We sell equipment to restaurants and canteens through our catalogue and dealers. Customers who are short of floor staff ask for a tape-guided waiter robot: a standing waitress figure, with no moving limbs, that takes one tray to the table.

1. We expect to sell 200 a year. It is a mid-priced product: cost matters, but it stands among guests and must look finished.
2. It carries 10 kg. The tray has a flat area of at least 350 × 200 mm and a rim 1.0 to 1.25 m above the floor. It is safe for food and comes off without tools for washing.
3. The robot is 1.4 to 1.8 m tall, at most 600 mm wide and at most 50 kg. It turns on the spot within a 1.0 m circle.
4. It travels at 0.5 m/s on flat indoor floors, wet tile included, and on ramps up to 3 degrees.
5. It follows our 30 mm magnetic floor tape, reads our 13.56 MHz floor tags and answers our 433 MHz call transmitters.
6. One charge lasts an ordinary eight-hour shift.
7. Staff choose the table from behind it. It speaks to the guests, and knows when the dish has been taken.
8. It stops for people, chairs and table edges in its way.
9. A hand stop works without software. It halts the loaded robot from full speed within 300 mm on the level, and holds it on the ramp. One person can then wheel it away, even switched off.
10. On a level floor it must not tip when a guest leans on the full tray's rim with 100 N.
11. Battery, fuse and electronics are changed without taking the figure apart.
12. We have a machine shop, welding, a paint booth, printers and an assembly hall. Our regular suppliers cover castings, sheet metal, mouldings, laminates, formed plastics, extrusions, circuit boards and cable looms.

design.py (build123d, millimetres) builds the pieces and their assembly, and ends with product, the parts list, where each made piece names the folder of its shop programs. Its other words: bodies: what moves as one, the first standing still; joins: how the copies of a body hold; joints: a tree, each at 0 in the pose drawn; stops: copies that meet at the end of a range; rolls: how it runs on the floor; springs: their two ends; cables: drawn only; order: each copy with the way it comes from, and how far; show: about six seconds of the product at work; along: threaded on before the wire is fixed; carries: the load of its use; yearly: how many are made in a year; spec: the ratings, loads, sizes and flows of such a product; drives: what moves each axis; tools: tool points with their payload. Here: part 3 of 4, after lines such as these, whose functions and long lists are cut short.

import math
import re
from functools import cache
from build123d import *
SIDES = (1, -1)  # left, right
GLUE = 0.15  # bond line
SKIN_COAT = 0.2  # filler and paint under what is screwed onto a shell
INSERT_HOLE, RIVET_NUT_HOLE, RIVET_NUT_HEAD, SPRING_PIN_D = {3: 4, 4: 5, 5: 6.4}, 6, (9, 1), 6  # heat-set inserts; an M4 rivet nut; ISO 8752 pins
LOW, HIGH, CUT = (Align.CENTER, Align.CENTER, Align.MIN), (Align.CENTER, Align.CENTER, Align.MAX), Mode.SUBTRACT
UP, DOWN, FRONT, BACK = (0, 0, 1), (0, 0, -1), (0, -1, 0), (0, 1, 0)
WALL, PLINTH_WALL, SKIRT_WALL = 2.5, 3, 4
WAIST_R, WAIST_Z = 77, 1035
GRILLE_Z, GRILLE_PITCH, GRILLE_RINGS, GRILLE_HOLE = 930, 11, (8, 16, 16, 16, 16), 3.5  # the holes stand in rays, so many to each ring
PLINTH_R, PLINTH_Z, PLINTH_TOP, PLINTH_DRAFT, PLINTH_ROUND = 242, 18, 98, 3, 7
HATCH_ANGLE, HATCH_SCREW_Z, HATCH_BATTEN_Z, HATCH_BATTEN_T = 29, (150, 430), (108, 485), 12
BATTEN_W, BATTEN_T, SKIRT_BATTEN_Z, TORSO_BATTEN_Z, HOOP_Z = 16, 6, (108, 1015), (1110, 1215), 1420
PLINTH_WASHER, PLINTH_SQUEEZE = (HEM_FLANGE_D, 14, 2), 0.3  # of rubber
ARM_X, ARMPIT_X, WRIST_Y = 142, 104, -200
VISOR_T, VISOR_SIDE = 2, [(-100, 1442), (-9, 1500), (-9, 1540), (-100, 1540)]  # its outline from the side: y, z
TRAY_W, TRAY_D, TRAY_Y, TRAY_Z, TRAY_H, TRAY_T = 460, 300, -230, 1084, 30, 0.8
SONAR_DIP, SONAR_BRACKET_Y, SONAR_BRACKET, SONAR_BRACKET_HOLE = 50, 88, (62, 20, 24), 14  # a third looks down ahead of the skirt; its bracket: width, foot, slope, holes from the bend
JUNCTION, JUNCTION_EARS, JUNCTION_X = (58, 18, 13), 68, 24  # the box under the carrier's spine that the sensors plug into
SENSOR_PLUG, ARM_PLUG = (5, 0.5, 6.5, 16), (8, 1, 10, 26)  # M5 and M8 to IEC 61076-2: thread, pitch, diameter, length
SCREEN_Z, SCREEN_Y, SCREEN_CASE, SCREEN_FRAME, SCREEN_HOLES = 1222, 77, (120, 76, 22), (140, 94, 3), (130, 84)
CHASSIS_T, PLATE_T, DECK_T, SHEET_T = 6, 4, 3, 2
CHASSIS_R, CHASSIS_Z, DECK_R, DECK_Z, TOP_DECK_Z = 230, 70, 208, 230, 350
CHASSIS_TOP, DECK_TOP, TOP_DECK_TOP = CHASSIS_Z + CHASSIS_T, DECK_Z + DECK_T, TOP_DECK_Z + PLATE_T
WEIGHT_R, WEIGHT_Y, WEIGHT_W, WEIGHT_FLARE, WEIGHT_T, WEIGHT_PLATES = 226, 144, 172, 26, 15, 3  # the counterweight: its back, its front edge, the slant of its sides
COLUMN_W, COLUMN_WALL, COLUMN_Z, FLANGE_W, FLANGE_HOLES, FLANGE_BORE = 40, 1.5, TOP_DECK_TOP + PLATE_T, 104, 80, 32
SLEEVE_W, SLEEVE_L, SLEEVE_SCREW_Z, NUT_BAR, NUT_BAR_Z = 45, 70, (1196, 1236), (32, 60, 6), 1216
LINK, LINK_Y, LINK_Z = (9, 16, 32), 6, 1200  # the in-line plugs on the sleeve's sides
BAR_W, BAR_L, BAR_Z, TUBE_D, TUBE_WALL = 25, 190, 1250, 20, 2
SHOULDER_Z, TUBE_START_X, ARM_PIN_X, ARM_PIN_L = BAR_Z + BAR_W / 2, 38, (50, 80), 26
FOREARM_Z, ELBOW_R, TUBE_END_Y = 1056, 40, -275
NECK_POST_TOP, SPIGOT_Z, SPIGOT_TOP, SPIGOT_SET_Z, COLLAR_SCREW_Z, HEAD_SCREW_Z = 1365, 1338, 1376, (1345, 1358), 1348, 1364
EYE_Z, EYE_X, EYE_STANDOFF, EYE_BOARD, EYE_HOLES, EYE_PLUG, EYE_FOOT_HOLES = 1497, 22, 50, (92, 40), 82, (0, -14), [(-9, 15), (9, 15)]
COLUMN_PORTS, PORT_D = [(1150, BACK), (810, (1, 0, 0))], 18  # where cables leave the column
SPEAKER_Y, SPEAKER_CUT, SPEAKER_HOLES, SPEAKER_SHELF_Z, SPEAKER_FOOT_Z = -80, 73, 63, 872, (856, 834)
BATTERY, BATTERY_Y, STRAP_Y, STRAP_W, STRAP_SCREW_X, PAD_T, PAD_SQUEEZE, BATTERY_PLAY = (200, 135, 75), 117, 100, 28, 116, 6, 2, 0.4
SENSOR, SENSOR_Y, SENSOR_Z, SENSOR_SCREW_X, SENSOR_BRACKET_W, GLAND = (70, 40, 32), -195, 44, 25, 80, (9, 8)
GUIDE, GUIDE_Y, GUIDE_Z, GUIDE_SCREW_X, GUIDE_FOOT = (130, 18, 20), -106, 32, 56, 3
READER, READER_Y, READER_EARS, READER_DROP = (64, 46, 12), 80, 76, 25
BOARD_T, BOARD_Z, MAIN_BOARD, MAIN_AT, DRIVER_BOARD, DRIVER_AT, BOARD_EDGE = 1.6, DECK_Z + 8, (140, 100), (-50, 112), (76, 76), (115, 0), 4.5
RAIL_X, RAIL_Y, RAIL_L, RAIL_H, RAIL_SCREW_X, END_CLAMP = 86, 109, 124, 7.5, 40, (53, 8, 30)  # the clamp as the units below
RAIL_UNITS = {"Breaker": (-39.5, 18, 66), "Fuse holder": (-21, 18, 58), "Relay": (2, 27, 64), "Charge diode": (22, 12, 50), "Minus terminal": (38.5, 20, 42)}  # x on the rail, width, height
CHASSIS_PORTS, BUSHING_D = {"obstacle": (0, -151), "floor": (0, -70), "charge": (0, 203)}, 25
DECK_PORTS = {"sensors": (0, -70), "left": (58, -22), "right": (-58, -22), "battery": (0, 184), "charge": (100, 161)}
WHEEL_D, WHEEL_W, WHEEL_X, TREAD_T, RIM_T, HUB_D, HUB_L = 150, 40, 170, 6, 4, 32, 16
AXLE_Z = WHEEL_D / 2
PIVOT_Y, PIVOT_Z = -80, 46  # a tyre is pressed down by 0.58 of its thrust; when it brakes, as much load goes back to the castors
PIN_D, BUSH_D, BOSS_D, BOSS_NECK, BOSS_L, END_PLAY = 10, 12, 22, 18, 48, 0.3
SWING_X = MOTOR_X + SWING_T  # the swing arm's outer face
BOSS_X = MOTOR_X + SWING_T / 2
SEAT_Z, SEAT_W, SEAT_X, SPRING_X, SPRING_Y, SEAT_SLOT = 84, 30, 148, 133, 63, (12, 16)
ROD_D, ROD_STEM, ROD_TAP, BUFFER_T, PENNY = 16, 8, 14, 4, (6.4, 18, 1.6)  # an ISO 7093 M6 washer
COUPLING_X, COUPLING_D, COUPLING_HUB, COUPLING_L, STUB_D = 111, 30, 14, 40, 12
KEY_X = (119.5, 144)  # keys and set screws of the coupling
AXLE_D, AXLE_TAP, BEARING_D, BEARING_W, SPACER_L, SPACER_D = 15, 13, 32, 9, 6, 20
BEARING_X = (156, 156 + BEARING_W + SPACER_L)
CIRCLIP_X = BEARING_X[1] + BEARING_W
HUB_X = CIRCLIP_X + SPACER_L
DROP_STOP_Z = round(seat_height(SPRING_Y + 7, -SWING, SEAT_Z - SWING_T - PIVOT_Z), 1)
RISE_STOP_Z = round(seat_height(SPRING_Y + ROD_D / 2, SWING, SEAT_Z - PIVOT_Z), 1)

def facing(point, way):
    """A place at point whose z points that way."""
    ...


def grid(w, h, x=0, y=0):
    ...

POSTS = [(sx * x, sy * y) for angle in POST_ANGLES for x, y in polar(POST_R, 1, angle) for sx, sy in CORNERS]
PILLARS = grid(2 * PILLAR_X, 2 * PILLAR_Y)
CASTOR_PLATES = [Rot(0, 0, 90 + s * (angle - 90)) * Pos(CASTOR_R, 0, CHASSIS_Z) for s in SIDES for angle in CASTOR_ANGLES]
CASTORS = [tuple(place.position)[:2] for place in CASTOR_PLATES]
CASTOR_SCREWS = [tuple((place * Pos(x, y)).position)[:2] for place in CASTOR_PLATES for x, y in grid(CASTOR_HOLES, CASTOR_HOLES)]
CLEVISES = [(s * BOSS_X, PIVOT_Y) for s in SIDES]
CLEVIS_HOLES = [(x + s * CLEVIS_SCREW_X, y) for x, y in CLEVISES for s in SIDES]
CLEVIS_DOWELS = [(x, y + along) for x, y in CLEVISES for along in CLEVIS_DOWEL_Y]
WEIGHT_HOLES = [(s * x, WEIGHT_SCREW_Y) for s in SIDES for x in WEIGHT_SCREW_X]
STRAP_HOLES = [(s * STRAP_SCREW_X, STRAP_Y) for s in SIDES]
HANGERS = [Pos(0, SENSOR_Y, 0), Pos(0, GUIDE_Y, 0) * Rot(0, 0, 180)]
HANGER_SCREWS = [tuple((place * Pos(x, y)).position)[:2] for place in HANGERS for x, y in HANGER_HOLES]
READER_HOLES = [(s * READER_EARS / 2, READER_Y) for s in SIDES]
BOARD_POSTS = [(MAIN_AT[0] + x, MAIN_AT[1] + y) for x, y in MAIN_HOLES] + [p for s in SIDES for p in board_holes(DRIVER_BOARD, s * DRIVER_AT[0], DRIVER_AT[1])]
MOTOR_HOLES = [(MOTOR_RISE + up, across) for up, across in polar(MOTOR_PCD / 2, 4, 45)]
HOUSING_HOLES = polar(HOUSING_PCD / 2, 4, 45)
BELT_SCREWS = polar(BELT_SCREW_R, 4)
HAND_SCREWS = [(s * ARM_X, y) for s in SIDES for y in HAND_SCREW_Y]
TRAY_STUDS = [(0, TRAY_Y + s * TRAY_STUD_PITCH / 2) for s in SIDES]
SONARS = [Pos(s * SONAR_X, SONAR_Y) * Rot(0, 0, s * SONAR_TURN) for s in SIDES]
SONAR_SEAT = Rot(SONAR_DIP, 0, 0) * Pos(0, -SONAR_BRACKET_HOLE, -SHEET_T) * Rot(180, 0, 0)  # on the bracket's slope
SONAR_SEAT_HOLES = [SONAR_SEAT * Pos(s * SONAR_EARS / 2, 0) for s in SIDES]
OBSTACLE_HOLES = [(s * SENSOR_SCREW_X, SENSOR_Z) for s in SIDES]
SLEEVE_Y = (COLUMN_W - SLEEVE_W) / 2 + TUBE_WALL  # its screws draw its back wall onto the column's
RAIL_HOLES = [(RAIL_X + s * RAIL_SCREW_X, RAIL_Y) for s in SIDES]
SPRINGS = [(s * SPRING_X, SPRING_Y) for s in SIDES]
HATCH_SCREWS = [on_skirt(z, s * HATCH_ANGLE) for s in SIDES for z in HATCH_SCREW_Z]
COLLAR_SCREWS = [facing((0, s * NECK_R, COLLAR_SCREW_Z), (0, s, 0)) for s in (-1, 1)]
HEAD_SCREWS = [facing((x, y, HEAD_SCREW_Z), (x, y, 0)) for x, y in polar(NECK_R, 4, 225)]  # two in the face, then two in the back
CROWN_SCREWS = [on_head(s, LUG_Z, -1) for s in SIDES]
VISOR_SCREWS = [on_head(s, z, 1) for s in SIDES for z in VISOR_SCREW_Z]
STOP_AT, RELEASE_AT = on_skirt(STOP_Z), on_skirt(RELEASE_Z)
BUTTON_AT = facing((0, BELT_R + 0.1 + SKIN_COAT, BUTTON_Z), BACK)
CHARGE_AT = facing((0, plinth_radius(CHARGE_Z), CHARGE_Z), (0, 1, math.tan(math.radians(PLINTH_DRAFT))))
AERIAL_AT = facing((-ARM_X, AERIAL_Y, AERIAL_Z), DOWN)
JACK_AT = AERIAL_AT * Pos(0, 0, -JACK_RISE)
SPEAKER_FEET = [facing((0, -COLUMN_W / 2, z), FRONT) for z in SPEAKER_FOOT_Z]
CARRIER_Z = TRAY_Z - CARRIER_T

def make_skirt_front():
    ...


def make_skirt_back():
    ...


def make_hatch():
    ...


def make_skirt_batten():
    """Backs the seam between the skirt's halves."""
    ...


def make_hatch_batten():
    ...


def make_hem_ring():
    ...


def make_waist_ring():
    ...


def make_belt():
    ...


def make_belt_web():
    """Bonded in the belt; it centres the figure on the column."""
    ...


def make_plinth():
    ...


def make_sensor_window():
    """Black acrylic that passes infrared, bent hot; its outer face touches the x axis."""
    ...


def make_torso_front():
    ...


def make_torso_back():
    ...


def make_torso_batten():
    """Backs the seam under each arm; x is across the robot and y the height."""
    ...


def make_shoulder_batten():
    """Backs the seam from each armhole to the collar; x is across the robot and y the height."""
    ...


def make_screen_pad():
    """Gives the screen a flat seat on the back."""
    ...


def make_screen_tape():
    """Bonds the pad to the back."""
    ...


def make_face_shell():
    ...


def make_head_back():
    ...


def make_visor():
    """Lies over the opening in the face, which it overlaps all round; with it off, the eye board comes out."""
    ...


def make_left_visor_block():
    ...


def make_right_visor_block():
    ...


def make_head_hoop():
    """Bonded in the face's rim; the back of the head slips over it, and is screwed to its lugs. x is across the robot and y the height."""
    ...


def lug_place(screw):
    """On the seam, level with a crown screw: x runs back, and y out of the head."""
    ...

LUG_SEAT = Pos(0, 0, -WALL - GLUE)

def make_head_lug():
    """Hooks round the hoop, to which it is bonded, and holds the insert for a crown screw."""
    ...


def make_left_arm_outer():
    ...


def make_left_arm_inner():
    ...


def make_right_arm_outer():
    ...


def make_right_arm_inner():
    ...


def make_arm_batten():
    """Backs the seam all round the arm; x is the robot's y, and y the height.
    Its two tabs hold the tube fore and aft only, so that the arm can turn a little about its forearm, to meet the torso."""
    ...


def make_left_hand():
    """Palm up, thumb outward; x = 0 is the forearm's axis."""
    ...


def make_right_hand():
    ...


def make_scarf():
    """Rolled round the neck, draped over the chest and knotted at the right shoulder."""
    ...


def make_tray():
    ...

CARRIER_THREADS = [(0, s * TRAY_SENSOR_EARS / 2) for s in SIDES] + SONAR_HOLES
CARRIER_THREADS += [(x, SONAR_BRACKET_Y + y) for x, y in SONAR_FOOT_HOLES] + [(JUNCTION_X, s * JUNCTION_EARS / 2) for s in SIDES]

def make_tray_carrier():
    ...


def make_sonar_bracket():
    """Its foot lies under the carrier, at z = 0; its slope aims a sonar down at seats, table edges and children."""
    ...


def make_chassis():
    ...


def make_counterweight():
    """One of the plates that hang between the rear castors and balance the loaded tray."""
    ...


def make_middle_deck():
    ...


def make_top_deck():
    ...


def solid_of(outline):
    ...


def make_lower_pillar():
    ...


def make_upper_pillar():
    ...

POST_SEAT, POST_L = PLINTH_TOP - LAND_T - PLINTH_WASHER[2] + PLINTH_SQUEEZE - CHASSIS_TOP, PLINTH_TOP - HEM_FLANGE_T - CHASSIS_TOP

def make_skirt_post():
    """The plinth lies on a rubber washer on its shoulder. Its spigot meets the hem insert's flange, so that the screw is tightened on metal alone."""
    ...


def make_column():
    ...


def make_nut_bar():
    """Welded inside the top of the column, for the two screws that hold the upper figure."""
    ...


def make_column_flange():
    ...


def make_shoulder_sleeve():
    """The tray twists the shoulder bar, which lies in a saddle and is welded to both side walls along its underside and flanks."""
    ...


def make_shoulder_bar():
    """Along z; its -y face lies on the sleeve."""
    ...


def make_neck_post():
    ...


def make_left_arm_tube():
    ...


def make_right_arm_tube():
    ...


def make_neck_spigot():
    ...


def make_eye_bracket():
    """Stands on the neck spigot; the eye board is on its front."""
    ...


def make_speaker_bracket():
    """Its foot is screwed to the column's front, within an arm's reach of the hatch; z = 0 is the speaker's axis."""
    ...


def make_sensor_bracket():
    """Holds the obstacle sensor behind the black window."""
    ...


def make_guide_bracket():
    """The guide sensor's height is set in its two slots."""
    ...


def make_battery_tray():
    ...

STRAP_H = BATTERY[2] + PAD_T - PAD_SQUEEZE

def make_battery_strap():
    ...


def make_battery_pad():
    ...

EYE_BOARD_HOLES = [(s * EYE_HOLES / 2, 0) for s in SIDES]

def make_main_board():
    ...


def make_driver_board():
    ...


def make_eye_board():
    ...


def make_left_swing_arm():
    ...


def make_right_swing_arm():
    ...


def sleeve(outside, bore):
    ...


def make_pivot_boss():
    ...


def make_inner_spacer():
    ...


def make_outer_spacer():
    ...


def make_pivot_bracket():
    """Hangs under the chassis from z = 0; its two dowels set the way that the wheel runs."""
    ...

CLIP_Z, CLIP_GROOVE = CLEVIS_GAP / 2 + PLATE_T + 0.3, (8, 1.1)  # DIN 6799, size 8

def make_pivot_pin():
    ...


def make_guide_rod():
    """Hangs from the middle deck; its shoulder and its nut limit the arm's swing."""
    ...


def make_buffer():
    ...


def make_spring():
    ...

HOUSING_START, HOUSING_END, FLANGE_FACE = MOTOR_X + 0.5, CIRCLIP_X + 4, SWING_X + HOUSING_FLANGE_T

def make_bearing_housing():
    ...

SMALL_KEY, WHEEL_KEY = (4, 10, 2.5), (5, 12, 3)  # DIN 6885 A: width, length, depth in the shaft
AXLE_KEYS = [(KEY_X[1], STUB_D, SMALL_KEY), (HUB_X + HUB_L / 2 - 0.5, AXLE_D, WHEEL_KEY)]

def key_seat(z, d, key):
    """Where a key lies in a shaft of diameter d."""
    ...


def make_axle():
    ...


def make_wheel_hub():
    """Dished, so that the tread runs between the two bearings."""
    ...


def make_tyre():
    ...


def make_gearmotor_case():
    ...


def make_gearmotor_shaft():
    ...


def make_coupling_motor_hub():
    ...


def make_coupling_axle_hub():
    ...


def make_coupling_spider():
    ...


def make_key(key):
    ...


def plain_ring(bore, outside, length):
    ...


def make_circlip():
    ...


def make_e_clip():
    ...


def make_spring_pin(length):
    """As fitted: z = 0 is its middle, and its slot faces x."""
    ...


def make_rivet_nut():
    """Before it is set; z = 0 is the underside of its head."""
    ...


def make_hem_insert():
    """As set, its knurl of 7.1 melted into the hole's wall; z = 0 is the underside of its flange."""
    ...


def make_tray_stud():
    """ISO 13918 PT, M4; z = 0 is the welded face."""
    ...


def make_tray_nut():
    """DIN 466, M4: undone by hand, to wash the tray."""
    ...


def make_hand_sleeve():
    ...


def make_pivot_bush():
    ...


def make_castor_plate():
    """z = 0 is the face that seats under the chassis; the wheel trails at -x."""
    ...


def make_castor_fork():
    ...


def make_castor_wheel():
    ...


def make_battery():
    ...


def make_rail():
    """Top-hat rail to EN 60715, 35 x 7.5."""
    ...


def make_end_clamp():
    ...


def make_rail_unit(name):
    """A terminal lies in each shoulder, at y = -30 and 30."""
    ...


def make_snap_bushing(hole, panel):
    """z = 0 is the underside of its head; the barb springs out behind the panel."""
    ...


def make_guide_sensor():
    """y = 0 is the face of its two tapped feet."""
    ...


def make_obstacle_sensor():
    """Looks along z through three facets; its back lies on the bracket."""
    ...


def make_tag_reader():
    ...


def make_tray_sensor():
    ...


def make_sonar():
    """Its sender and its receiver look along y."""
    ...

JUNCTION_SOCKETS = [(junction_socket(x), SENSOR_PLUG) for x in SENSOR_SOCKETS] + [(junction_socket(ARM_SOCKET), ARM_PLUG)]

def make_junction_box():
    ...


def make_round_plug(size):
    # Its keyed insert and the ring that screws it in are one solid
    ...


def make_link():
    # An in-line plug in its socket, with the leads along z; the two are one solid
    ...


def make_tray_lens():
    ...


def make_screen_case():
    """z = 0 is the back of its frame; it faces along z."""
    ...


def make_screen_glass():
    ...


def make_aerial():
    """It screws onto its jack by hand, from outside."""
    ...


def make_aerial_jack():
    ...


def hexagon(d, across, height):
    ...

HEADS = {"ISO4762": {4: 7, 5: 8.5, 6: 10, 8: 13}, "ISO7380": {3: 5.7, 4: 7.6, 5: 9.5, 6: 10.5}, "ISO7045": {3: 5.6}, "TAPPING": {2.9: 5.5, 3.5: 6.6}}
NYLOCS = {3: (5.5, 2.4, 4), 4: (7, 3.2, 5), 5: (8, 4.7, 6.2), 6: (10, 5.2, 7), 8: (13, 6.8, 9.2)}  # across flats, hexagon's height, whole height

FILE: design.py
@cache
def make_standard(name):
    """Screws, lock nuts, inserts and clinch standoffs, by the name of their standard."""
    kind, d, length = re.fullmatch(r"(\w+) M?([\d.]+)x?([\d.]*)", name).groups()
    d, length = float(d), float(length or 0)
    r = d / 2
    if kind == "ISO10511":
        across, low, high = NYLOCS[d]
        return hexagon(d, across, low) + plain_ring(d, across - 0.8, high)
    if kind == "STANDOFF":
        return plain_ring(d, d + 1.2, length)
    if kind == "INSERT":
        return sleeve([(r + 0.5, -length), (r + 0.5, 0)], [(r, -length), (r, 0)])
    big = HEADS.get(kind, {}).get(d, 0) / 2
    crown = {"ISO4762": [(r, 0), (big, 0), (big, 0.9 * d), (0.9 * big, d)],
             "ISO7380": [(r, 0), (big, 0), (big, 0.08 * d), (0.8 * big, 0.33 * d), (0.42 * big, 0.55 * d)],
             "ISO10642": [(r, -0.62 * d), (1.12 * d, 0)], "ISO4026": [(r, 0)]}.get(kind, [(r, 0), (big, 0), (big, 0.4 * d), (0.6 * big, 0.8 * d)])
    tip = [(0.2 * r, -length), (r, 0.8 * d - length)] if kind == "TAPPING" else [(0.78 * r, -length), (r, 0.12 * d - length)]
    with BuildPart() as screw:
        revolve(solid_of(tip + crown), Axis.Z)
        with BuildSketch(Plane.XY.offset(crown[-1][1])):
            if kind in ("ISO7045", "TAPPING"):
                Rectangle(0.9 * d, 0.2 * d)
                Rectangle(0.2 * d, 0.9 * d)
            else:
                RegularPolygon({"ISO4762": 0.4, "ISO4026": 0.25}.get(kind, 0.32) * d, 6, major_radius=False)
        extrude(amount=-0.4 * d, mode=CUT)
    return screw.part


# ---------------------------------------------------------------- bought units, as their data sheets give them
POST25_M = 3  # both threads, major diameter
POST25_PITCH = 0.5  # thread pitch
POST25_L = 25  # length of the hexagon, the height that it gives
POST25_STUD = 6  # stud length
POST25_AF = 5.5  # width across flats
POST25_DEPTH = 6  # female thread depth


def make_post25_standoff():
    up, down = (Align.CENTER, Align.CENTER, Align.MIN), (Align.CENTER, Align.CENTER, Align.MAX)
    with BuildPart() as standoff:
        Cylinder(0.59 * POST25_AF, POST25_L, align=up)
        chamfer(standoff.edges().filter_by(GeomType.CIRCLE), 0.08 * POST25_AF)  # turned ends, which cut the hexagon's corners
        with BuildSketch():
            RegularPolygon(POST25_AF / 2, 6, major_radius=False, rotation=30)
        extrude(amount=POST25_L, mode=Mode.INTERSECT)
        with Locations((0, 0, POST25_L)):
            Cylinder(POST25_M / 2, POST25_DEPTH, align=down, mode=Mode.SUBTRACT)  # female thread, at its major diameter
        Cylinder(POST25_M / 2 - 0.65 * POST25_PITCH, 1.5 * POST25_PITCH, align=down)  # undercut
        with Locations((0, 0, -1.5 * POST25_PITCH)):
            Cylinder(POST25_M / 2, POST25_STUD - 1.5 * POST25_PITCH, align=down)  # stud
        chamfer(standoff.edges().group_by(Axis.Z)[0], 0.6 * POST25_PITCH)
    return standoff.part


POST50_M = 3  # both threads, major diameter
POST50_PITCH = 0.5  # thread pitch
POST50_L = 50  # length of the hexagon, the height that it gives
POST50_STUD = 6  # stud length
POST50_AF = 5.5  # width across flats
POST50_DEPTH = 6  # female thread depth


def make_post50_standoff():
    up, down = (Align.CENTER, Align.CENTER, Align.MIN), (Align.CENTER, Align.CENTER, Align.MAX)
    with BuildPart() as standoff:
        Cylinder(0.59 * POST50_AF, POST50_L, align=up)
        chamfer(standoff.edges().filter_by(GeomType.CIRCLE), 0.08 * POST50_AF)  # turned ends, which cut the hexagon's corners
        with BuildSketch():
            RegularPolygon(POST50_AF / 2, 6, major_radius=False, rotation=30)
        extrude(amount=POST50_L, mode=Mode.INTERSECT)
        with Locations((0, 0, POST50_L)):
            Cylinder(POST50_M / 2, POST50_DEPTH, align=down, mode=Mode.SUBTRACT)  # female thread, at its major diameter
        Cylinder(POST50_M / 2 - 0.65 * POST50_PITCH, 1.5 * POST50_PITCH, align=down)  # undercut
        with Locations((0, 0, -1.5 * POST50_PITCH)):
            Cylinder(POST50_M / 2, POST50_STUD - 1.5 * POST50_PITCH, align=down)  # stud
        chamfer(standoff.edges().group_by(Axis.Z)[0], 0.6 * POST50_PITCH)
    return standoff.part


SPK_W = 78  # frame's width, both ways
SPK_DEEP = 34  # depth behind the flange
SPK_CUT = 73  # cut-out
SPK_PITCH = 63  # between the screw holes, both ways
SPK_HOLE = 4  # screw hole
SPK_TRAY = 20  # basket depth
SPK_MAG = 50  # magnet diameter
SPK_MAG_T = 8  # magnet thickness
SPK_MAG_ID = 22  # magnet's hole
SPK_PLATE = 3  # thickness of each steel plate at the magnet


def make_spk_frame():
    a, b = SPK_CUT / 2 - 1.5, min(SPK_MAG / 2 + 3, SPK_CUT / 2 - 2)
    with BuildPart() as frame:
        with BuildSketch(Plane.XZ):  # 0.8 mm sheet, pressed to a bowl
            with BuildLine():
                Polyline((0, -SPK_TRAY), (b, -SPK_TRAY), (a + 0.9, 0), (a + 0.9, 0.8), (a, 0.8), (b - 0.9, -SPK_TRAY + 0.8), (0, -SPK_TRAY + 0.8), close=True)
            make_face()
        revolve(axis=Axis.Z)
        with PolarLocations((a + b) / 2, 4):
            with Locations((0, 0, -SPK_TRAY * 0.48)):
                Box(12, SPK_CUT * 0.42, SPK_TRAY * 0.5, mode=Mode.SUBTRACT)  # windows behind the cone
        with BuildSketch():
            with BuildSketch(mode=Mode.PRIVATE) as rounds:
                Circle(SPK_W / 2)
                with GridLocations(SPK_PITCH, SPK_PITCH, 2, 2):
                    Circle(SPK_HOLE)
            make_hull(rounds.sketch.edges())
            Circle(a, mode=Mode.SUBTRACT)
            with GridLocations(SPK_PITCH, SPK_PITCH, 2, 2):
                Circle(SPK_HOLE / 2, mode=Mode.SUBTRACT)
        extrude(amount=0.8)
        with Locations((0, 0, -SPK_TRAY), (0, 0, -SPK_TRAY - SPK_PLATE - SPK_MAG_T)):
            Cylinder(SPK_MAG / 2 - 1, SPK_PLATE, align=(Align.CENTER, Align.CENTER, Align.MAX))
        with Locations((0, 0, -SPK_TRAY)):
            Cylinder(SPK_MAG_ID / 2 - 2, SPK_DEEP - SPK_TRAY, align=(Align.CENTER, Align.CENTER, Align.MAX))  # the pole
    return frame.part


def make_spk_magnet():
    with BuildPart() as magnet:
        with Locations((0, 0, -SPK_TRAY - SPK_PLATE)):
            Cylinder(SPK_MAG / 2, SPK_MAG_T, align=(Align.CENTER, Align.CENTER, Align.MAX))
            Cylinder(SPK_MAG_ID / 2, SPK_MAG_T, align=(Align.CENTER, Align.CENTER, Align.MAX), mode=Mode.SUBTRACT)
        chamfer(magnet.edges().filter_by(GeomType.CIRCLE), 0.5)
    return magnet.part


def make_spk_cone():
    a, c, low, roll = SPK_CUT / 2 - 1.5, SPK_MAG_ID / 2 - 1.4, -SPK_TRAY + 2.5, 0.08 * SPK_W
    with BuildPart() as cone:
        with BuildSketch(Plane.XZ):  # edge, half-round roll, cone and dust cap: one curve drawn twice, 0.4 mm apart
            with BuildLine():
                for z in (0.8, 1.2):
                    Line((a + 1.5, z), (a - 0.5, z))
                    ThreePointArc((a - 0.5, z), (a - 0.5 - roll / 2, z + 0.35 * roll), (a - 0.5 - roll, z))
                    Line((a - 0.5 - roll, z), (c, low + z))
                    ThreePointArc((c, low + z), (c / 2, low + z + 0.26 * c), (0, low + z + 0.35 * c))
                Line((a + 1.5, 0.8), (a + 1.5, 1.2))
                Line((0, low + 0.35 * c + 0.8), (0, low + 0.35 * c + 1.2))
            make_face()
        revolve(axis=Axis.Z)
        with BuildSketch(Plane.XY.offset(0.8)):  # the card ring that holds the edge down
            Circle(SPK_W / 2 - 0.5)
            Circle(a + 0.5, mode=Mode.SUBTRACT)
            with GridLocations(SPK_PITCH, SPK_PITCH, 2, 2):
                Circle(SPK_HOLE, mode=Mode.SUBTRACT)
        extrude(amount=1.2)
    return cone.part


def make_spk_terminals():
    inner = SPK_MAG / 2 - 0.9
    long = min(SPK_CUT / 2 - 0.8, SPK_MAG / 2 + 8) - inner  # so that the tags pass the cut-out
    with BuildPart() as terminals:
        with Locations((0, -inner, -SPK_TRAY)):
            Box(10, 2.8, 1, align=(Align.CENTER, Align.MAX, Align.MAX))  # fibre board under the bowl's floor
        with Locations((-3, -inner, -SPK_TRAY - 1), (3, -inner, -SPK_TRAY - 1)):
            Box(2.4, long, 0.5, align=(Align.CENTER, Align.MAX, Align.MAX))
    return terminals.part


GX_RING = 3  # pins on the circle
GX_MID = 0  # pins in the middle, 0 or 1
GX_PC = 7.6  # pins' circle
GX_PIND = 2  # pin diameter
GX_THREAD = 16  # thread, pitch 1 mm
GX_FRONT = 11.5  # from the panel's back to the front end
GX_FLANGE = 19  # flange diameter
GX_FT = 2.5  # flange thickness
GX_REAR = 16  # diameter behind the flange
GX_BACK = 7.5  # from the panel's back to the insert's end
GX_CUP = 4.5  # length of the solder cups
GX_L = 23.5  # length overall
GX_INSIDE = 13.2  # bore for the plug
GX_NUT = 18  # nut across flats
GX_NUTT = 2  # nut thickness


def make_gx_shell():
    with BuildPart() as shell:
        with BuildSketch(Plane.XY.offset(-GX_BACK)):
            Circle(GX_REAR / 2)
        extrude(amount=GX_BACK)
        with BuildSketch(Plane.XY.offset(-GX_FT)):
            Circle(GX_FLANGE / 2)
        extrude(amount=GX_FT)
        with BuildSketch():
            Circle(GX_THREAD / 2)
        extrude(amount=GX_FRONT)
        chamfer(shell.faces().sort_by(Axis.Z)[-1].edges(), 0.4)
        Cylinder(GX_INSIDE / 2, 3 * GX_L, mode=Mode.SUBTRACT)
        with Locations((0, GX_INSIDE / 2, 0)):  # the slot for the plug's key
            Box(2.2, 1.2, GX_FRONT + 1, align=(Align.CENTER, Align.CENTER, Align.MIN), mode=Mode.SUBTRACT)
    return shell.part


def make_gx_insert():
    with BuildPart() as insert:
        with Locations((0, 0, -GX_BACK)):
            Cylinder(GX_INSIDE / 2 - 0.03, GX_BACK + 1, align=(Align.CENTER, Align.CENTER, Align.MIN))
        with PolarLocations(GX_PC / 2, GX_RING, start_angle=90 + 180 / GX_RING):
            Cylinder(GX_PIND / 2 + 0.03, 3 * GX_L, mode=Mode.SUBTRACT)
        if GX_MID:
            Cylinder(GX_PIND / 2 + 0.03, 3 * GX_L, mode=Mode.SUBTRACT)
    return insert.part


def make_gx_pins():
    with BuildPart() as pins:
        with BuildSketch(Plane.XY.offset(-GX_BACK - GX_CUP)) as ends:
            with PolarLocations(GX_PC / 2, GX_RING, start_angle=90 + 180 / GX_RING):
                Circle(GX_PIND / 2)
            if GX_MID:
                Circle(GX_PIND / 2)
        extrude(amount=GX_L - 2)
        chamfer(pins.faces().group_by(Axis.Z)[-1].edges(), 0.2 * GX_PIND)
        with BuildSketch(Plane.XY.offset(-GX_BACK - GX_CUP)):  # hollow ends for the solder
            with PolarLocations(GX_PC / 2, GX_RING, start_angle=90 + 180 / GX_RING):
                Circle(0.32 * GX_PIND)
            if GX_MID:
                Circle(0.32 * GX_PIND)
        extrude(amount=GX_CUP - 0.5, mode=Mode.SUBTRACT)
    return pins.part


def make_gx_nut():
    with BuildPart() as nut:
        with BuildSketch(Plane.XY.offset(2)):
            RegularPolygon(GX_NUT / 2, 6, major_radius=False)
            Circle(GX_THREAD / 2 + 0.04, mode=Mode.SUBTRACT)
        extrude(amount=GX_NUTT)
    return nut.part


ESTOP_D = 22  # threaded body in the hole
ESTOP_COLLAR = 29.5  # collar diameter
ESTOP_COLLAR_H = 11  # collar height
ESTOP_HEAD = 40  # mushroom head diameter
ESTOP_HEAD_H = 19  # head height
ESTOP_RISE = 39  # head's top above the panel, without a key
ESTOP_TRAVEL = 5  # travel to the latch
ESTOP_KEY_D = 0  # lock barrel in the head, 0 for twist release
ESTOP_PANEL = 2  # panel thickness that it is drawn for
ESTOP_MAX_PANEL = 5  # thickest panel
ESTOP_NUT = 29  # fixing ring diameter
ESTOP_NUT_H = 6  # fixing ring height
ESTOP_DEEP = 47  # depth behind the panel's front, without solder tabs
ESTOP_BLOCK_W = 10  # width of one contact block
ESTOP_BLOCK_L = 38  # length of the contact blocks
ESTOP_BLOCKS = 2  # contact blocks side by side
ESTOP_SCREW = 5.5  # head of a terminal screw, turned from behind (0: solder tabs)
ESTOP_TERM_W = 0  # solder tab's width (0: screw terminals)
ESTOP_TERM_T = 0  # solder tab's thickness
ESTOP_TERM_L = 0  # solder tab's length


def make_estop_body():
    with BuildPart() as body:
        Cylinder(ESTOP_COLLAR / 2, ESTOP_COLLAR_H, align=(Align.CENTER, Align.CENTER, Align.MIN))
        fillet(body.edges().group_by(Axis.Z)[-1], 1.2)
        Cylinder(ESTOP_D / 2, ESTOP_MAX_PANEL + ESTOP_NUT_H + 2, rotation=(180, 0, 0), align=(Align.CENTER, Align.CENTER, Align.MIN))
        with Locations((0, 0, ESTOP_COLLAR_H)):
            Cylinder(0.41 * ESTOP_D + 0.15, 2 * ESTOP_TRAVEL + 2, mode=Mode.SUBTRACT)  # the head's stem slides here
    return body.part


def make_estop_head():
    with BuildPart() as head:
        with Locations((0, 0, ESTOP_RISE - ESTOP_HEAD_H / 2)):
            Cylinder(ESTOP_HEAD / 2, ESTOP_HEAD_H)
        fillet(head.edges().group_by(Axis.Z)[-1], 0.5 * ESTOP_HEAD_H)
        fillet(head.edges().group_by(Axis.Z)[0], 1.5)
        with Locations((0, 0, ESTOP_COLLAR_H - 0.8)):
            Cylinder(0.41 * ESTOP_D, ESTOP_RISE - ESTOP_COLLAR_H - 2, align=(Align.CENTER, Align.CENTER, Align.MIN))
        if ESTOP_KEY_D:
            with Locations((0, 0, ESTOP_RISE - 1)):
                Cylinder(ESTOP_KEY_D / 2, 5, align=(Align.CENTER, Align.CENTER, Align.MIN))
            with Locations((0, 0, ESTOP_RISE + 4)):
                Box(2, 0.55 * ESTOP_KEY_D, 6, mode=Mode.SUBTRACT)  # keyway
        else:
            with BuildSketch(Plane.XY.offset(ESTOP_RISE)):  # arrows that show the way to turn
                for a in (0, 120, 240):
                    SlotArc(CenterArc((0, 0), 0.19 * ESTOP_HEAD, a, 60), 0.035 * ESTOP_HEAD)
                    with Locations(Location((0.19 * ESTOP_HEAD * math.cos(math.radians(a)), 0.19 * ESTOP_HEAD * math.sin(math.radians(a)), 0), (0, 0, a + 30))):
                        RegularPolygon(0.07 * ESTOP_HEAD, 3)
            extrude(amount=-0.7, mode=Mode.SUBTRACT)
    return head.part


def make_estop_nut():
    with BuildPart() as nut:
        with Locations((0, 0, -ESTOP_PANEL - ESTOP_NUT_H / 2)):
            Cylinder(ESTOP_NUT / 2, ESTOP_NUT_H)
            with PolarLocations(ESTOP_NUT / 2, 12):
                Cylinder(0.05 * ESTOP_NUT, ESTOP_NUT_H, mode=Mode.SUBTRACT)
            Cylinder(ESTOP_D / 2, ESTOP_NUT_H, mode=Mode.SUBTRACT)
    return nut.part


def make_estop_contacts():
    top = -ESTOP_MAX_PANEL - ESTOP_NUT_H - 2
    with BuildPart() as contacts:
        with Locations((0, 0, top - 3)):
            Box(ESTOP_COLLAR, ESTOP_COLLAR, 6)  # coupling on the body's end
        fillet(contacts.edges().filter_by(Axis.Z), 2)
        with Locations((0, 0, (top - 6 - ESTOP_DEEP) / 2)):
            with GridLocations(ESTOP_BLOCK_W, 0, ESTOP_BLOCKS, 1):
                Box(ESTOP_BLOCK_W - 0.3, ESTOP_BLOCK_L, ESTOP_DEEP + top - 6)
        if ESTOP_SCREW:
            with GridLocations(ESTOP_BLOCK_W, ESTOP_BLOCK_L, ESTOP_BLOCKS, 2):
                with Locations((0, 0, 8 - ESTOP_DEEP)):
                    Box(4.5, 12, 4.5, mode=Mode.SUBTRACT)  # the wire goes in at the block's end
            with GridLocations(ESTOP_BLOCK_W, ESTOP_BLOCK_L - 10, ESTOP_BLOCKS, 2):
                with Locations((0, 0, -ESTOP_DEEP)):
                    Cylinder(ESTOP_SCREW / 2 + 0.5, 6, mode=Mode.SUBTRACT)
                with Locations((0, 0, 2.2 - ESTOP_DEEP)):
                    Cylinder(ESTOP_SCREW / 2, 2.4)  # terminal screw, sunk
                with Locations((0, 0, 1 - ESTOP_DEEP)):
                    Box(ESTOP_SCREW, 1, 1.6, mode=Mode.SUBTRACT)
        else:
            with Locations((0, 0, -ESTOP_DEEP - ESTOP_TERM_L / 2)):
                with GridLocations(ESTOP_BLOCK_W, ESTOP_BLOCK_L - 1.6 * ESTOP_TERM_W, ESTOP_BLOCKS, 2):
                    Box(ESTOP_TERM_W, ESTOP_TERM_T, ESTOP_TERM_L)
    return contacts.part


PUSH_BARREL = 19  # barrel thread, major diameter
PUSH_HEAD = 22  # head diameter
PUSH_HEAD_H = 2  # head height
PUSH_BUTTON = 14.5  # button diameter
PUSH_RAISE = 0.3  # how far the button stands above the head
PUSH_TRAVEL = 2.5  # button travel
PUSH_THREAD_L = 16  # threaded length behind the panel's front
PUSH_DEPTH = 30  # depth behind the panel's front, without the tabs
PUSH_TABS = [[-4.75, 0], [0, 0], [4.75, 0], [0, -4.75], [0, 4.75]]  # tabs' places, x and y
PUSH_TAB_L = 7  # tab length
PUSH_NUT = 22  # nut across flats
PUSH_PANEL = 2  # panel thickness for which the nut is drawn
PUSH_RING = [16.9]  # diameter of the light ring, on lit sizes

def make_push_body(lit=True):
    tabs, rings = (PUSH_TABS, PUSH_RING) if lit else (PUSH_TABS[:3], [])
    with BuildPart() as body:
        with Locations((0, 0, PUSH_HEAD_H / 2)):
            Cylinder(PUSH_HEAD / 2, PUSH_HEAD_H)
        chamfer(body.edges().sort_by(Axis.Z)[-1], 0.8)
        with Locations((0, 0, -PUSH_THREAD_L / 2)):
            Cylinder(PUSH_BARREL / 2, PUSH_THREAD_L)
        with Locations((0, 0, -PUSH_DEPTH / 2)):
            Cylinder(PUSH_BARREL / 2 - 1, PUSH_DEPTH)  # plastic switch block
        with Locations(*[(x, y, -PUSH_DEPTH - PUSH_TAB_L / 2) for x, y in tabs]):
            Box(0.5, 2.2 if PUSH_BARREL < 14 else 2.8, PUSH_TAB_L)
        with Locations(*[Location((x, y, -PUSH_DEPTH - PUSH_TAB_L + 2), (0, 90, 0)) for x, y in tabs]):
            Cylinder(0.6, 1, mode=Mode.SUBTRACT)
        for ring in rings:  # light ring round the button
            with Locations((0, 0, PUSH_HEAD_H)):
                Cylinder(ring / 2, 0.5, mode=Mode.SUBTRACT)
        with Locations((0, 0, PUSH_HEAD_H - 2.6 - PUSH_TRAVEL)):
            Cylinder(PUSH_BUTTON / 2 + 0.1, 9, align=(Align.CENTER, Align.CENTER, Align.MIN), mode=Mode.SUBTRACT)
    return body.part


def make_push_button():
    with BuildPart() as button:
        with Locations((0, 0, PUSH_HEAD_H - 2.5)):
            Cylinder(PUSH_BUTTON / 2, 2.5 + PUSH_RAISE, align=(Align.CENTER, Align.CENTER, Align.MIN))
        fillet(button.edges().sort_by(Axis.Z)[-1], 0.25)
    return button.part


def make_push_nut():
    with BuildPart() as nut:
        with BuildSketch(Plane.XY.offset(-PUSH_PANEL)):
            RegularPolygon(PUSH_NUT / 2, 6, major_radius=False)
            Circle(PUSH_BARREL / 2 + 0.04, mode=Mode.SUBTRACT)
        extrude(amount=-3)
    return nut.part


# ---------------------------------------------------------------- assembly
# In the base and the frame, every screw and stud that has no lock nut is fitted with medium thread-locker; near the ABS, the skirt's and the sleeve's screws have a nylon patch instead.
STANDARD = {
    "Castor screw": "ISO7380 M6x10", "Pivot bracket screw": "ISO7380 M6x12", "Strap screw": "ISO7380 M6x12", "Pillar screw": "ISO4762 M8x20",
    "Housing screw": "ISO4762 M4x12", "Motor screw": "ISO4762 M5x16", "Coupling set screw": "ISO4026 M4x6", "Wheel screw": "ISO7380 M6x12",
    "Guide rod screw": "ISO4762 M6x12", "Guide rod nut": "ISO10511 M6", "Sensor bracket screw": "ISO7380 M5x8", "Obstacle sensor screw": "ISO7380 M4x10",
    "Guide sensor screw": "ISO7380 M4x10", "Reader screw": "ISO7045 M3x6", "Board standoff": "STANDOFF M3x8", "Board screw": "ISO7045 M3x6", "Rail screw": "ISO7380 M4x10", "Rail nut": "ISO10511 M4",
    "Flange screw": "ISO4762 M8x20", "Flange nut": "ISO10511 M8", "Speaker screw": "ISO7045 M3x8", "Speaker nut": "ISO10511 M3", "Speaker bracket screw": "ISO4762 M4x14",
    "Sleeve screw": "ISO4762 M6x12", "Skirt screw": "ISO7380 M5x35", "Hatch insert": "INSERT M4x8", "Hatch screw": "ISO7380 M4x12", "Belt screw": "TAPPING 3.5x16",
    "Neck set screw": "ISO4026 M6x16", "Neck screw": "ISO7380 M3x8", "Eye bracket screw": "ISO7045 M3x8", "Eye standoff nut": "ISO10511 M3", "Screen screw": "TAPPING 2.9x9.5",
    "Hand screw": "ISO10642 M5x45", "Hand nut": "ISO10511 M5", "Tray sensor screw": "ISO7045 M3x6",
    "Counterweight screw": "ISO4762 M5x55", "Crown screw": "ISO10642 M3x8", "Crown insert": "INSERT M3x6", "Visor screw": "TAPPING 2.9x13",
}


def standard(name):
    return make_standard(STANDARD[name])


def at(points, z, way=UP):
    return [facing((x, y, z), way) for x, y in points]


def spread(places, shape):
    return [place * shape for place in places]


UPRIGHT = Rot(90, 0, 0)  # stands a flat piece up: its y becomes the height
AXLES = [Location(Plane((0, 0, AXLE_Z), x_dir=UP, z_dir=(s, 0, 0))) for s in SIDES]
PIVOTS = [Location(Plane((s * BOSS_X, PIVOT_Y, PIVOT_Z), x_dir=UP, z_dir=(s, 0, 0))) for s in SIDES]
CASTOR_AT = [Pos(x, y, CHASSIS_Z) * Rot(0, 0, -90) for x, y in CASTORS]
OBSTACLE_AT = facing((0, SENSOR_Y, SENSOR_Z), FRONT)
SONAR_AT = [Pos(0, TRAY_Y, CARRIER_Z) * place * Rot(180, 0, 0) for place in SONARS]
SONAR_BRACKET_AT = Pos(0, TRAY_Y + SONAR_BRACKET_Y, CARRIER_Z)
JUNCTION_AT = Pos(JUNCTION_X, TRAY_Y, CARRIER_Z) * Rot(0, 0, 90) * Rot(180, 0, 0)
*SENSOR_PLUGS_AT, ARM_PLUG_AT = [JUNCTION_AT * place for place, _ in JUNCTION_SOCKETS]
SLEEVE_SCREWS = [facing((0, SLEEVE_Y + SLEEVE_W / 2, z), BACK) for z in SLEEVE_SCREW_Z]
LINK_X = (SLEEVE_W + LINK[0]) / 2
SPEAKER_AT = facing((0, SPEAKER_Y, GRILLE_Z), FRONT)
SCREEN_AT = facing((0, SCREEN_Y, SCREEN_Z), BACK)
SOCKET_AT = CHARGE_AT * Pos(0, 0, -PLINTH_WALL - 0.2)
EYE_AT = facing((0, -EYE_STANDOFF, EYE_Z), FRONT)
RAIL_AT = Pos(RAIL_X, RAIL_Y, DECK_TOP)
BATTERY_Z = CHASSIS_TOP + SHEET_T


def on_axles(*places):
    return [axle * place for axle in AXLES for place in places]


if __name__ == "__main__":
    assembly = Compound(children=[
        Pos(0, 0, CHASSIS_Z) * make_chassis(),  # Chassis-1
        *spread(at(POSTS, CHASSIS_TOP), make_skirt_post()),  # Skirt post
        *spread(at(CHASSIS_PORTS.values(), CHASSIS_TOP), make_snap_bushing(BUSHING_D, CHASSIS_T)),  # Chassis bushing
        *spread(CASTOR_PLATES, make_castor_plate()),  # Castor plate
        *spread(CASTOR_AT, make_castor_fork()),  # Castor fork
        *spread(CASTOR_AT, make_castor_wheel()),  # Castor wheel
        *spread(at(CASTOR_SCREWS, CHASSIS_Z - 2, DOWN), standard("Castor screw")),  # Castor screw
        *spread([Pos(0, 0, CHASSIS_Z - (k + 1) * WEIGHT_T) for k in range(WEIGHT_PLATES)], make_counterweight()),  # Counterweight
        *spread(at(WEIGHT_HOLES, CHASSIS_Z - WEIGHT_PLATES * WEIGHT_T, DOWN), standard("Counterweight screw")),  # Counterweight screw
        *spread(at(CLEVISES, CHASSIS_Z), make_pivot_bracket()),  # Pivot bracket
        *spread(at(CLEVIS_DOWELS, (CHASSIS_TOP + CHASSIS_Z - PLATE_T) / 2), make_spring_pin(CHASSIS_T + PLATE_T)),  # Pivot bracket dowel
        *spread(at(CLEVIS_HOLES, CHASSIS_Z - PLATE_T, DOWN), standard("Pivot bracket screw")),  # Pivot bracket screw
        *spread(PIVOTS, make_pivot_pin()),  # Pivot pin
        *spread([p * Pos(0, 0, s * (CLIP_Z + 0.55) - 0.5) for p in PIVOTS for s in SIDES], make_e_clip()),  # Pivot clip
        make_left_swing_arm(),  # Left swing arm-1
        make_right_swing_arm(),  # Right swing arm-1
        *spread([p * Pos(0, 0, -BOSS_L / 2) for p in PIVOTS], make_pivot_boss()),  # Pivot boss
        *spread([p * facing((0, 0, s * BOSS_L / 2), (0, 0, s)) for p in PIVOTS for s in SIDES], make_pivot_bush()),  # Pivot bush
        *spread(AXLES, make_bearing_housing()),  # Bearing housing
        *spread(on_axles(*at(HOUSING_HOLES, FLANGE_FACE)), standard("Housing screw")),  # Housing screw
        *spread(on_axles(*[Pos(0, 0, z) for z in BEARING_X]), plain_ring(20.6, BEARING_D, BEARING_W)),  # Bearing outer ring
        *spread(on_axles(*[Pos(0, 0, z) for z in BEARING_X]), plain_ring(AXLE_D, 20.4, BEARING_W)),  # Bearing inner ring
        *spread(on_axles(Pos(0, 0, BEARING_X[0] + BEARING_W)), make_outer_spacer()),  # Outer spacer
        *spread(on_axles(*[Pos(0, 0, z + BEARING_W) for z in BEARING_X]), make_inner_spacer()),  # Inner spacer
        *spread(on_axles(Pos(0, 0, CIRCLIP_X + 0.05)), make_circlip()),  # Bearing circlip
        *spread(AXLES, make_axle()),  # Axle
        *spread(AXLES, make_gearmotor_case()),  # Gearmotor case
        *spread(AXLES, make_gearmotor_shaft()),  # Gearmotor shaft
        *spread(on_axles(*at(MOTOR_HOLES, SWING_X)), standard("Motor screw")),  # Motor screw
        *spread(AXLES, make_coupling_motor_hub()),  # Coupling motor hub
        *spread(AXLES, make_coupling_spider()),  # Coupling spider
        *spread(AXLES, make_coupling_axle_hub()),  # Coupling axle hub
        *spread(on_axles(*[Location(key_seat(z, STUB_D, SMALL_KEY)) for z in KEY_X]), make_key(SMALL_KEY)),  # Coupling key
        *spread(on_axles(*[Location(key_seat(z, STUB_D, SMALL_KEY)) * Pos(0, 0, SMALL_KEY[0] + 6) for z in KEY_X]), standard("Coupling set screw")),  # Coupling set screw
        *spread(on_axles(Location(key_seat(*AXLE_KEYS[1]))), make_key(WHEEL_KEY)),  # Wheel key
        *spread(AXLES, make_wheel_hub()),  # Wheel hub
        *spread(AXLES, make_tyre()),  # Tyre
        *spread(on_axles(Pos(0, 0, HUB_X + HUB_L)), plain_ring(*PENNY)),  # Wheel washer
        *spread(on_axles(Pos(0, 0, HUB_X + HUB_L + PENNY[2])), standard("Wheel screw")),  # Wheel screw
        *spread(at(SPRINGS, SEAT_Z), make_spring()),  # Spring
        *spread(at(SPRINGS, DECK_Z), make_guide_rod()),  # Guide rod
        *spread(at(SPRINGS, DECK_TOP), standard("Guide rod screw")),  # Guide rod screw
        *spread(at(SPRINGS, RISE_STOP_Z), make_buffer()),  # Buffer
        *spread(at(SPRINGS, DROP_STOP_Z, DOWN), plain_ring(*PENNY)),  # Stop washer
        *spread(at(SPRINGS, DROP_STOP_Z - PENNY[2], DOWN), standard("Guide rod nut")),  # Guide rod nut
        HANGERS[0] * make_sensor_bracket(),  # Sensor bracket-1
        HANGERS[1] * make_guide_bracket(),  # Guide bracket-1
        *spread(at(HANGER_SCREWS, CHASSIS_Z - SHEET_T, DOWN), standard("Sensor bracket screw")),  # Sensor bracket screw
        OBSTACLE_AT * make_obstacle_sensor(),  # Obstacle sensor-1
        *spread([facing((x, SENSOR_Y + SHEET_T, z), BACK) for x, z in OBSTACLE_HOLES], standard("Obstacle sensor screw")),  # Obstacle sensor screw
        Pos(0, GUIDE_Y, GUIDE_Z) * make_guide_sensor(),  # Guide sensor-1
        *spread([facing((s * GUIDE_SCREW_X, GUIDE_Y - SHEET_T, GUIDE_Z), FRONT) for s in SIDES], standard("Guide sensor screw")),  # Guide sensor screw
        *spread(at(READER_HOLES, CHASSIS_Z, DOWN), make_post25_standoff()),  # Reader standoff
        facing((0, READER_Y, CHASSIS_Z - READER_DROP), DOWN) * make_tag_reader(),  # Tag reader-1
        *spread(at(READER_HOLES, CHASSIS_Z - READER_DROP - 2, DOWN), standard("Reader screw")),  # Reader screw
        Pos(0, BATTERY_Y, CHASSIS_TOP) * make_battery_tray(),  # Battery tray-1
        Pos(0, BATTERY_Y, BATTERY_Z) * make_battery(),  # Battery-1
        Pos(0, STRAP_Y, BATTERY_Z + STRAP_H - PAD_T) * make_battery_pad(),  # Battery pad-1
        Pos(0, STRAP_Y, BATTERY_Z) * make_battery_strap(),  # Battery strap-1
        *spread(at(STRAP_HOLES, BATTERY_Z + SHEET_T), standard("Strap screw")),  # Strap screw
        *spread(at(PILLARS, CHASSIS_TOP), make_lower_pillar()),  # Lower pillar
        *spread(at(PILLARS, DECK_TOP), make_upper_pillar()),  # Upper pillar
        *spread(at(PILLARS, CHASSIS_Z, DOWN) + at(PILLARS, TOP_DECK_TOP), standard("Pillar screw")),  # Pillar screw
        Pos(0, 0, DECK_Z) * make_middle_deck(),  # Middle deck-1
        *spread(at(DECK_PORTS.values(), DECK_TOP), make_snap_bushing(BUSHING_D, DECK_T)),  # Deck bushing
        *spread(at(BOARD_POSTS, DECK_Z), standard("Board standoff")),  # Board standoff
        Pos(*MAIN_AT, BOARD_Z) * make_main_board(),  # Main board-1
        *spread(at([(s * DRIVER_AT[0], DRIVER_AT[1]) for s in SIDES], BOARD_Z), make_driver_board()),  # Driver board
        *spread(at(BOARD_POSTS, BOARD_Z + BOARD_T) + [EYE_AT * p for p in at(EYE_BOARD_HOLES, BOARD_T)], standard("Board screw")),  # Board screw
        RAIL_AT * make_rail(),  # Mounting rail-1
        *spread(at(RAIL_HOLES, DECK_TOP + 1), standard("Rail screw")),  # Rail screw
        *spread(at(RAIL_HOLES, DECK_Z, DOWN), standard("Rail nut")),  # Rail nut
        RAIL_AT * Pos(RAIL_UNITS["Breaker"][0], 0) * make_rail_unit("Breaker"),  # Breaker-1
        RAIL_AT * Pos(RAIL_UNITS["Fuse holder"][0], 0) * make_rail_unit("Fuse holder"),  # Fuse holder-1
        RAIL_AT * Pos(RAIL_UNITS["Relay"][0], 0) * make_rail_unit("Relay"),  # Relay-1
        RAIL_AT * Pos(RAIL_UNITS["Charge diode"][0], 0) * make_rail_unit("Charge diode"),  # Charge diode-1
        RAIL_AT * Pos(RAIL_UNITS["Minus terminal"][0], 0) * make_rail_unit("Minus terminal"),  # Minus terminal-1
        *spread([RAIL_AT * Pos(s * END_CLAMP[0], 0) for s in SIDES], make_end_clamp()),  # End clamp
        Pos(0, 0, TOP_DECK_Z) * make_top_deck(),  # Top deck-1
        Pos(0, 0, TOP_DECK_TOP) * make_column_flange(),  # Column flange-1
        *spread(at(grid(FLANGE_HOLES, FLANGE_HOLES), COLUMN_Z), standard("Flange screw")),  # Flange screw
        *spread(at(grid(FLANGE_HOLES, FLANGE_HOLES), TOP_DECK_Z, DOWN), standard("Flange nut")),  # Flange nut
        Pos(0, 0, COLUMN_Z) * make_column(),  # Column-1
        facing((0, COLUMN_W / 2 - COLUMN_WALL, NUT_BAR_Z), FRONT) * make_nut_bar(),  # Nut bar-1
        *spread([facing((0, 0, z), way) * Pos(0, 0, COLUMN_W / 2) for z, way in COLUMN_PORTS], make_snap_bushing(PORT_D, COLUMN_WALL)),  # Column bushing
        facing((0, 0, TOP_DECK_TOP), DOWN) * make_snap_bushing(FLANGE_BORE, PLATE_T),  # Flange bushing-1
        *spread(SPEAKER_FEET, make_rivet_nut()),  # Rivet nut
        Pos(0, 0, GRILLE_Z) * make_speaker_bracket(),  # Speaker bracket-1
        *spread([p * Pos(0, 0, RIVET_NUT_HEAD[1] + SHEET_T) for p in SPEAKER_FEET], standard("Speaker bracket screw")),  # Speaker bracket screw
        SPEAKER_AT * make_spk_frame(),  # Speaker frame-1
        SPEAKER_AT * make_spk_magnet(),  # Speaker magnet-1
        SPEAKER_AT * make_spk_cone(),  # Speaker cone-1
        SPEAKER_AT * make_spk_terminals(),  # Speaker terminals-1
        *spread([SPEAKER_AT * p for p in at(grid(SPEAKER_HOLES, SPEAKER_HOLES), 0.8)], standard("Speaker screw")),  # Speaker screw
        *spread([SPEAKER_AT * p for p in at(grid(SPEAKER_HOLES, SPEAKER_HOLES), -SHEET_T, DOWN)], standard("Speaker nut")),  # Speaker nut
        *spread(at(POSTS, CHASSIS_TOP + POST_SEAT), plain_ring(*PLINTH_WASHER)),  # Plinth washer
        make_plinth(),  # Plinth-1
        Pos(0, PLINTH_WALL + 0.1 - PLINTH_R, PLINTH_Z + 0.3) * Rot(-PLINTH_DRAFT, 0, 0) * make_sensor_window(),  # Sensor window-1
        SOCKET_AT * make_gx_shell(),  # Charge socket shell-1
        SOCKET_AT * make_gx_insert(),  # Charge socket insert-1
        SOCKET_AT * make_gx_pins(),  # Charge socket pins-1
        CHARGE_AT * Pos(0, 0, -GX_NUTT) * make_gx_nut(),  # Charge socket nut-1
        make_skirt_front(),  # Skirt front-1
        make_skirt_back(),  # Skirt back-1
        *spread([Rot(0, 0, a) * UPRIGHT for a in (0, 180)], make_skirt_batten()),  # Skirt batten
        *spread([Rot(0, 0, 90 - s * HATCH_ANGLE) * UPRIGHT for s in SIDES], make_hatch_batten()),  # Hatch batten
        *spread([p * Pos(0, 0, -SKIRT_WALL - GLUE) for p in HATCH_SCREWS], standard("Hatch insert")),  # Hatch insert
        make_hatch(),  # Hatch-1
        *spread([p * Pos(0, 0, SKIN_COAT / 2) for p in HATCH_SCREWS], standard("Hatch screw")),  # Hatch screw
        Pos(0, 0, PLINTH_TOP) * make_hem_ring(),  # Hem ring-1
        *spread(at(POSTS, PLINTH_TOP, DOWN), make_hem_insert()),  # Hem insert
        *spread(at(POSTS, CHASSIS_Z, DOWN), standard("Skirt screw")),  # Skirt screw
        Pos(0, 0, WAIST_Z) * make_waist_ring(),  # Waist ring-1
        STOP_AT * make_estop_body(),  # Stop button body-1
        STOP_AT * make_estop_head(),  # Stop button head-1
        STOP_AT * Pos(0, 0, ESTOP_PANEL - SKIRT_WALL - 0.75) * make_estop_nut(),  # Stop button nut-1
        STOP_AT * make_estop_contacts(),  # Stop button contacts-1
        RELEASE_AT * make_push_body(lit=False),  # Release button body-1
        RELEASE_AT * make_push_button(),  # Release button cap-1
        RELEASE_AT * Pos(0, 0, PUSH_PANEL - SKIRT_WALL - 0.42) * make_push_nut(),  # Release button nut-1
        Pos(0, 0, WAIST_Z) * make_belt(),  # Belt-1
        Pos(0, 0, WAIST_Z) * make_belt_web(),  # Belt web-1
        *spread(at(BELT_SCREWS, WAIST_Z + BATTEN_T), standard("Belt screw")),  # Belt screw
        Pos(0, SLEEVE_Y, BAR_Z - SLEEVE_L) * make_shoulder_sleeve(),  # Shoulder sleeve-1
        facing((0, 0, SHOULDER_Z), (1, 0, 0)) * make_shoulder_bar(),  # Shoulder bar-1
        Pos(0, 0, BAR_Z + BAR_W) * make_neck_post(),  # Neck post-1
        *spread(SLEEVE_SCREWS, plain_ring(*PENNY)),  # Sleeve washer
        *spread([p * Pos(0, 0, PENNY[2]) for p in SLEEVE_SCREWS], standard("Sleeve screw")),  # Sleeve screw
        Pos(LINK_X, LINK_Y, LINK_Z) * make_link(),  # Tray link-1
        Pos(-LINK_X, LINK_Y, LINK_Z) * make_link(),  # Aerial link-1
        make_left_arm_tube(),  # Left arm tube-1
        make_right_arm_tube(),  # Right arm tube-1
        *spread([facing((s * x, 0, SHOULDER_Z), BACK) * Rot(0, 0, 90) for s in SIDES for x in ARM_PIN_X], make_spring_pin(ARM_PIN_L)),  # Arm pin
        *spread([Location(Plane.YZ.offset(s * ARM_X)) for s in SIDES], make_arm_batten()),  # Arm batten
        make_left_arm_inner(),  # Left arm inner-1
        make_left_arm_outer(),  # Left arm outer-1
        make_right_arm_inner(),  # Right arm inner-1
        make_right_arm_outer(),  # Right arm outer-1
        AERIAL_AT * make_aerial(),  # Aerial-1
        JACK_AT * make_aerial_jack(),  # Aerial jack-1
        Pos(ARM_X, 0, 0) * make_left_hand(),  # Left hand-1
        Pos(-ARM_X, 0, 0) * make_right_hand(),  # Right hand-1
        make_torso_front(),  # Torso front-1
        make_torso_back(),  # Torso back-1
        *spread([Rot(0, 0, a) * UPRIGHT for a in (0, 180)], make_torso_batten()),  # Torso batten
        *spread([Rot(0, 0, a) * UPRIGHT for a in (0, 180)], make_shoulder_batten()),  # Shoulder batten
        make_screen_tape(),  # Screen tape-1
        make_screen_pad(),  # Screen pad-1
        SCREEN_AT * make_screen_case(),  # Screen case-1
        SCREEN_AT * make_screen_glass(),  # Screen glass-1
        *spread([SCREEN_AT * p for p in at(grid(*SCREEN_HOLES), SCREEN_FRAME[2])], standard("Screen screw")),  # Screen screw
        BUTTON_AT * make_push_body(),  # Power button body-1
        BUTTON_AT * make_push_button(),  # Power button cap-1
        BUTTON_AT * Pos(0, 0, PUSH_PANEL - WALL - SKIN_COAT - 0.55) * make_push_nut(),  # Power button nut-1
        Pos(0, 0, SPIGOT_Z) * make_neck_spigot(),  # Neck spigot-1
        *spread([facing((TUBE_D / 2 + 16, 0, z), (1, 0, 0)) for z in SPIGOT_SET_Z], standard("Neck set screw")),  # Neck set screw
        *spread([p * Pos(0, 0, SKIN_COAT) for p in COLLAR_SCREWS + HEAD_SCREWS], standard("Neck screw")),  # Neck screw
        Pos(0, 0, SPIGOT_TOP) * make_eye_bracket(),  # Eye bracket-1
        *spread(at(EYE_FOOT_HOLES, SPIGOT_TOP + SHEET_T), standard("Eye bracket screw")),  # Eye bracket screw
        *spread([EYE_AT * p for p in at(EYE_BOARD_HOLES, -EYE_STANDOFF)], make_post50_standoff()),  # Eye standoff
        *spread([EYE_AT * p for p in at(EYE_BOARD_HOLES, -EYE_STANDOFF - SHEET_T, DOWN)], standard("Eye standoff nut")),  # Eye standoff nut
        EYE_AT * make_eye_board(),  # Eye board-1
        make_face_shell(),  # Face shell-1
        make_left_visor_block(),  # Left visor block-1
        make_right_visor_block(),  # Right visor block-1
        make_visor(),  # Visor-1
        *spread([p * Pos(0, 0, SKIN_COAT + VISOR_T) for p in VISOR_SCREWS], standard("Visor screw")),  # Visor screw
        UPRIGHT * make_head_hoop(),  # Head hoop-1
        *spread(map(lug_place, CROWN_SCREWS), make_head_lug()),  # Head lug
        *spread([p * LUG_SEAT for p in CROWN_SCREWS], standard("Crown insert")),  # Crown insert
        make_head_back(),  # Head back-1
        *spread(CROWN_SCREWS, standard("Crown screw")),  # Crown screw
        make_scarf(),  # Scarf-1
        *spread(at(HAND_SCREWS, CARRIER_Z, DOWN), make_hand_sleeve()),  # Hand sleeve
        Pos(0, TRAY_Y, TRAY_Z) * make_tray_carrier(),  # Tray carrier-1
        *spread(at(HAND_SCREWS, TRAY_Z), standard("Hand screw")),  # Hand screw
        *spread(at(HAND_SCREWS, FOREARM_Z - TUBE_D / 2, DOWN), standard("Hand nut")),  # Hand nut
        Pos(0, TRAY_Y, CARRIER_Z) * Rot(180, 0, 90) * make_tray_sensor(),  # Tray sensor-1
        *spread([*SONAR_AT, SONAR_BRACKET_AT * SONAR_SEAT], make_sonar()),  # Ultrasonic sensor
        SONAR_BRACKET_AT * make_sonar_bracket(),  # Sonar bracket-1
        JUNCTION_AT * make_junction_box(),  # Junction box-1
        *spread(SENSOR_PLUGS_AT, make_round_plug(SENSOR_PLUG)),  # Sensor plug
        ARM_PLUG_AT * make_round_plug(ARM_PLUG),  # Arm plug-1
        *spread(at([(x, TRAY_Y + y) for x, y in CARRIER_THREADS], CARRIER_Z - 2, DOWN) + [SONAR_BRACKET_AT * p * Pos(0, 0, 2) for p in SONAR_SEAT_HOLES], standard("Tray sensor screw")),  # Tray sensor screw
        Pos(0, TRAY_Y, TRAY_Z) * make_tray(),  # Tray-1
        Pos(0, TRAY_Y, TRAY_Z) * make_tray_lens(),  # Tray lens-1
        *spread(at(TRAY_STUDS, TRAY_Z, DOWN), make_tray_stud()),  # Tray stud
        *spread(at(TRAY_STUDS, CARRIER_Z, DOWN), make_tray_nut()),  # Tray nut
    ])


# ---------------------------------------------------------------- product
WHITE, FRAME_PAINT = "#f2f1ec paint", "dark grey paint"
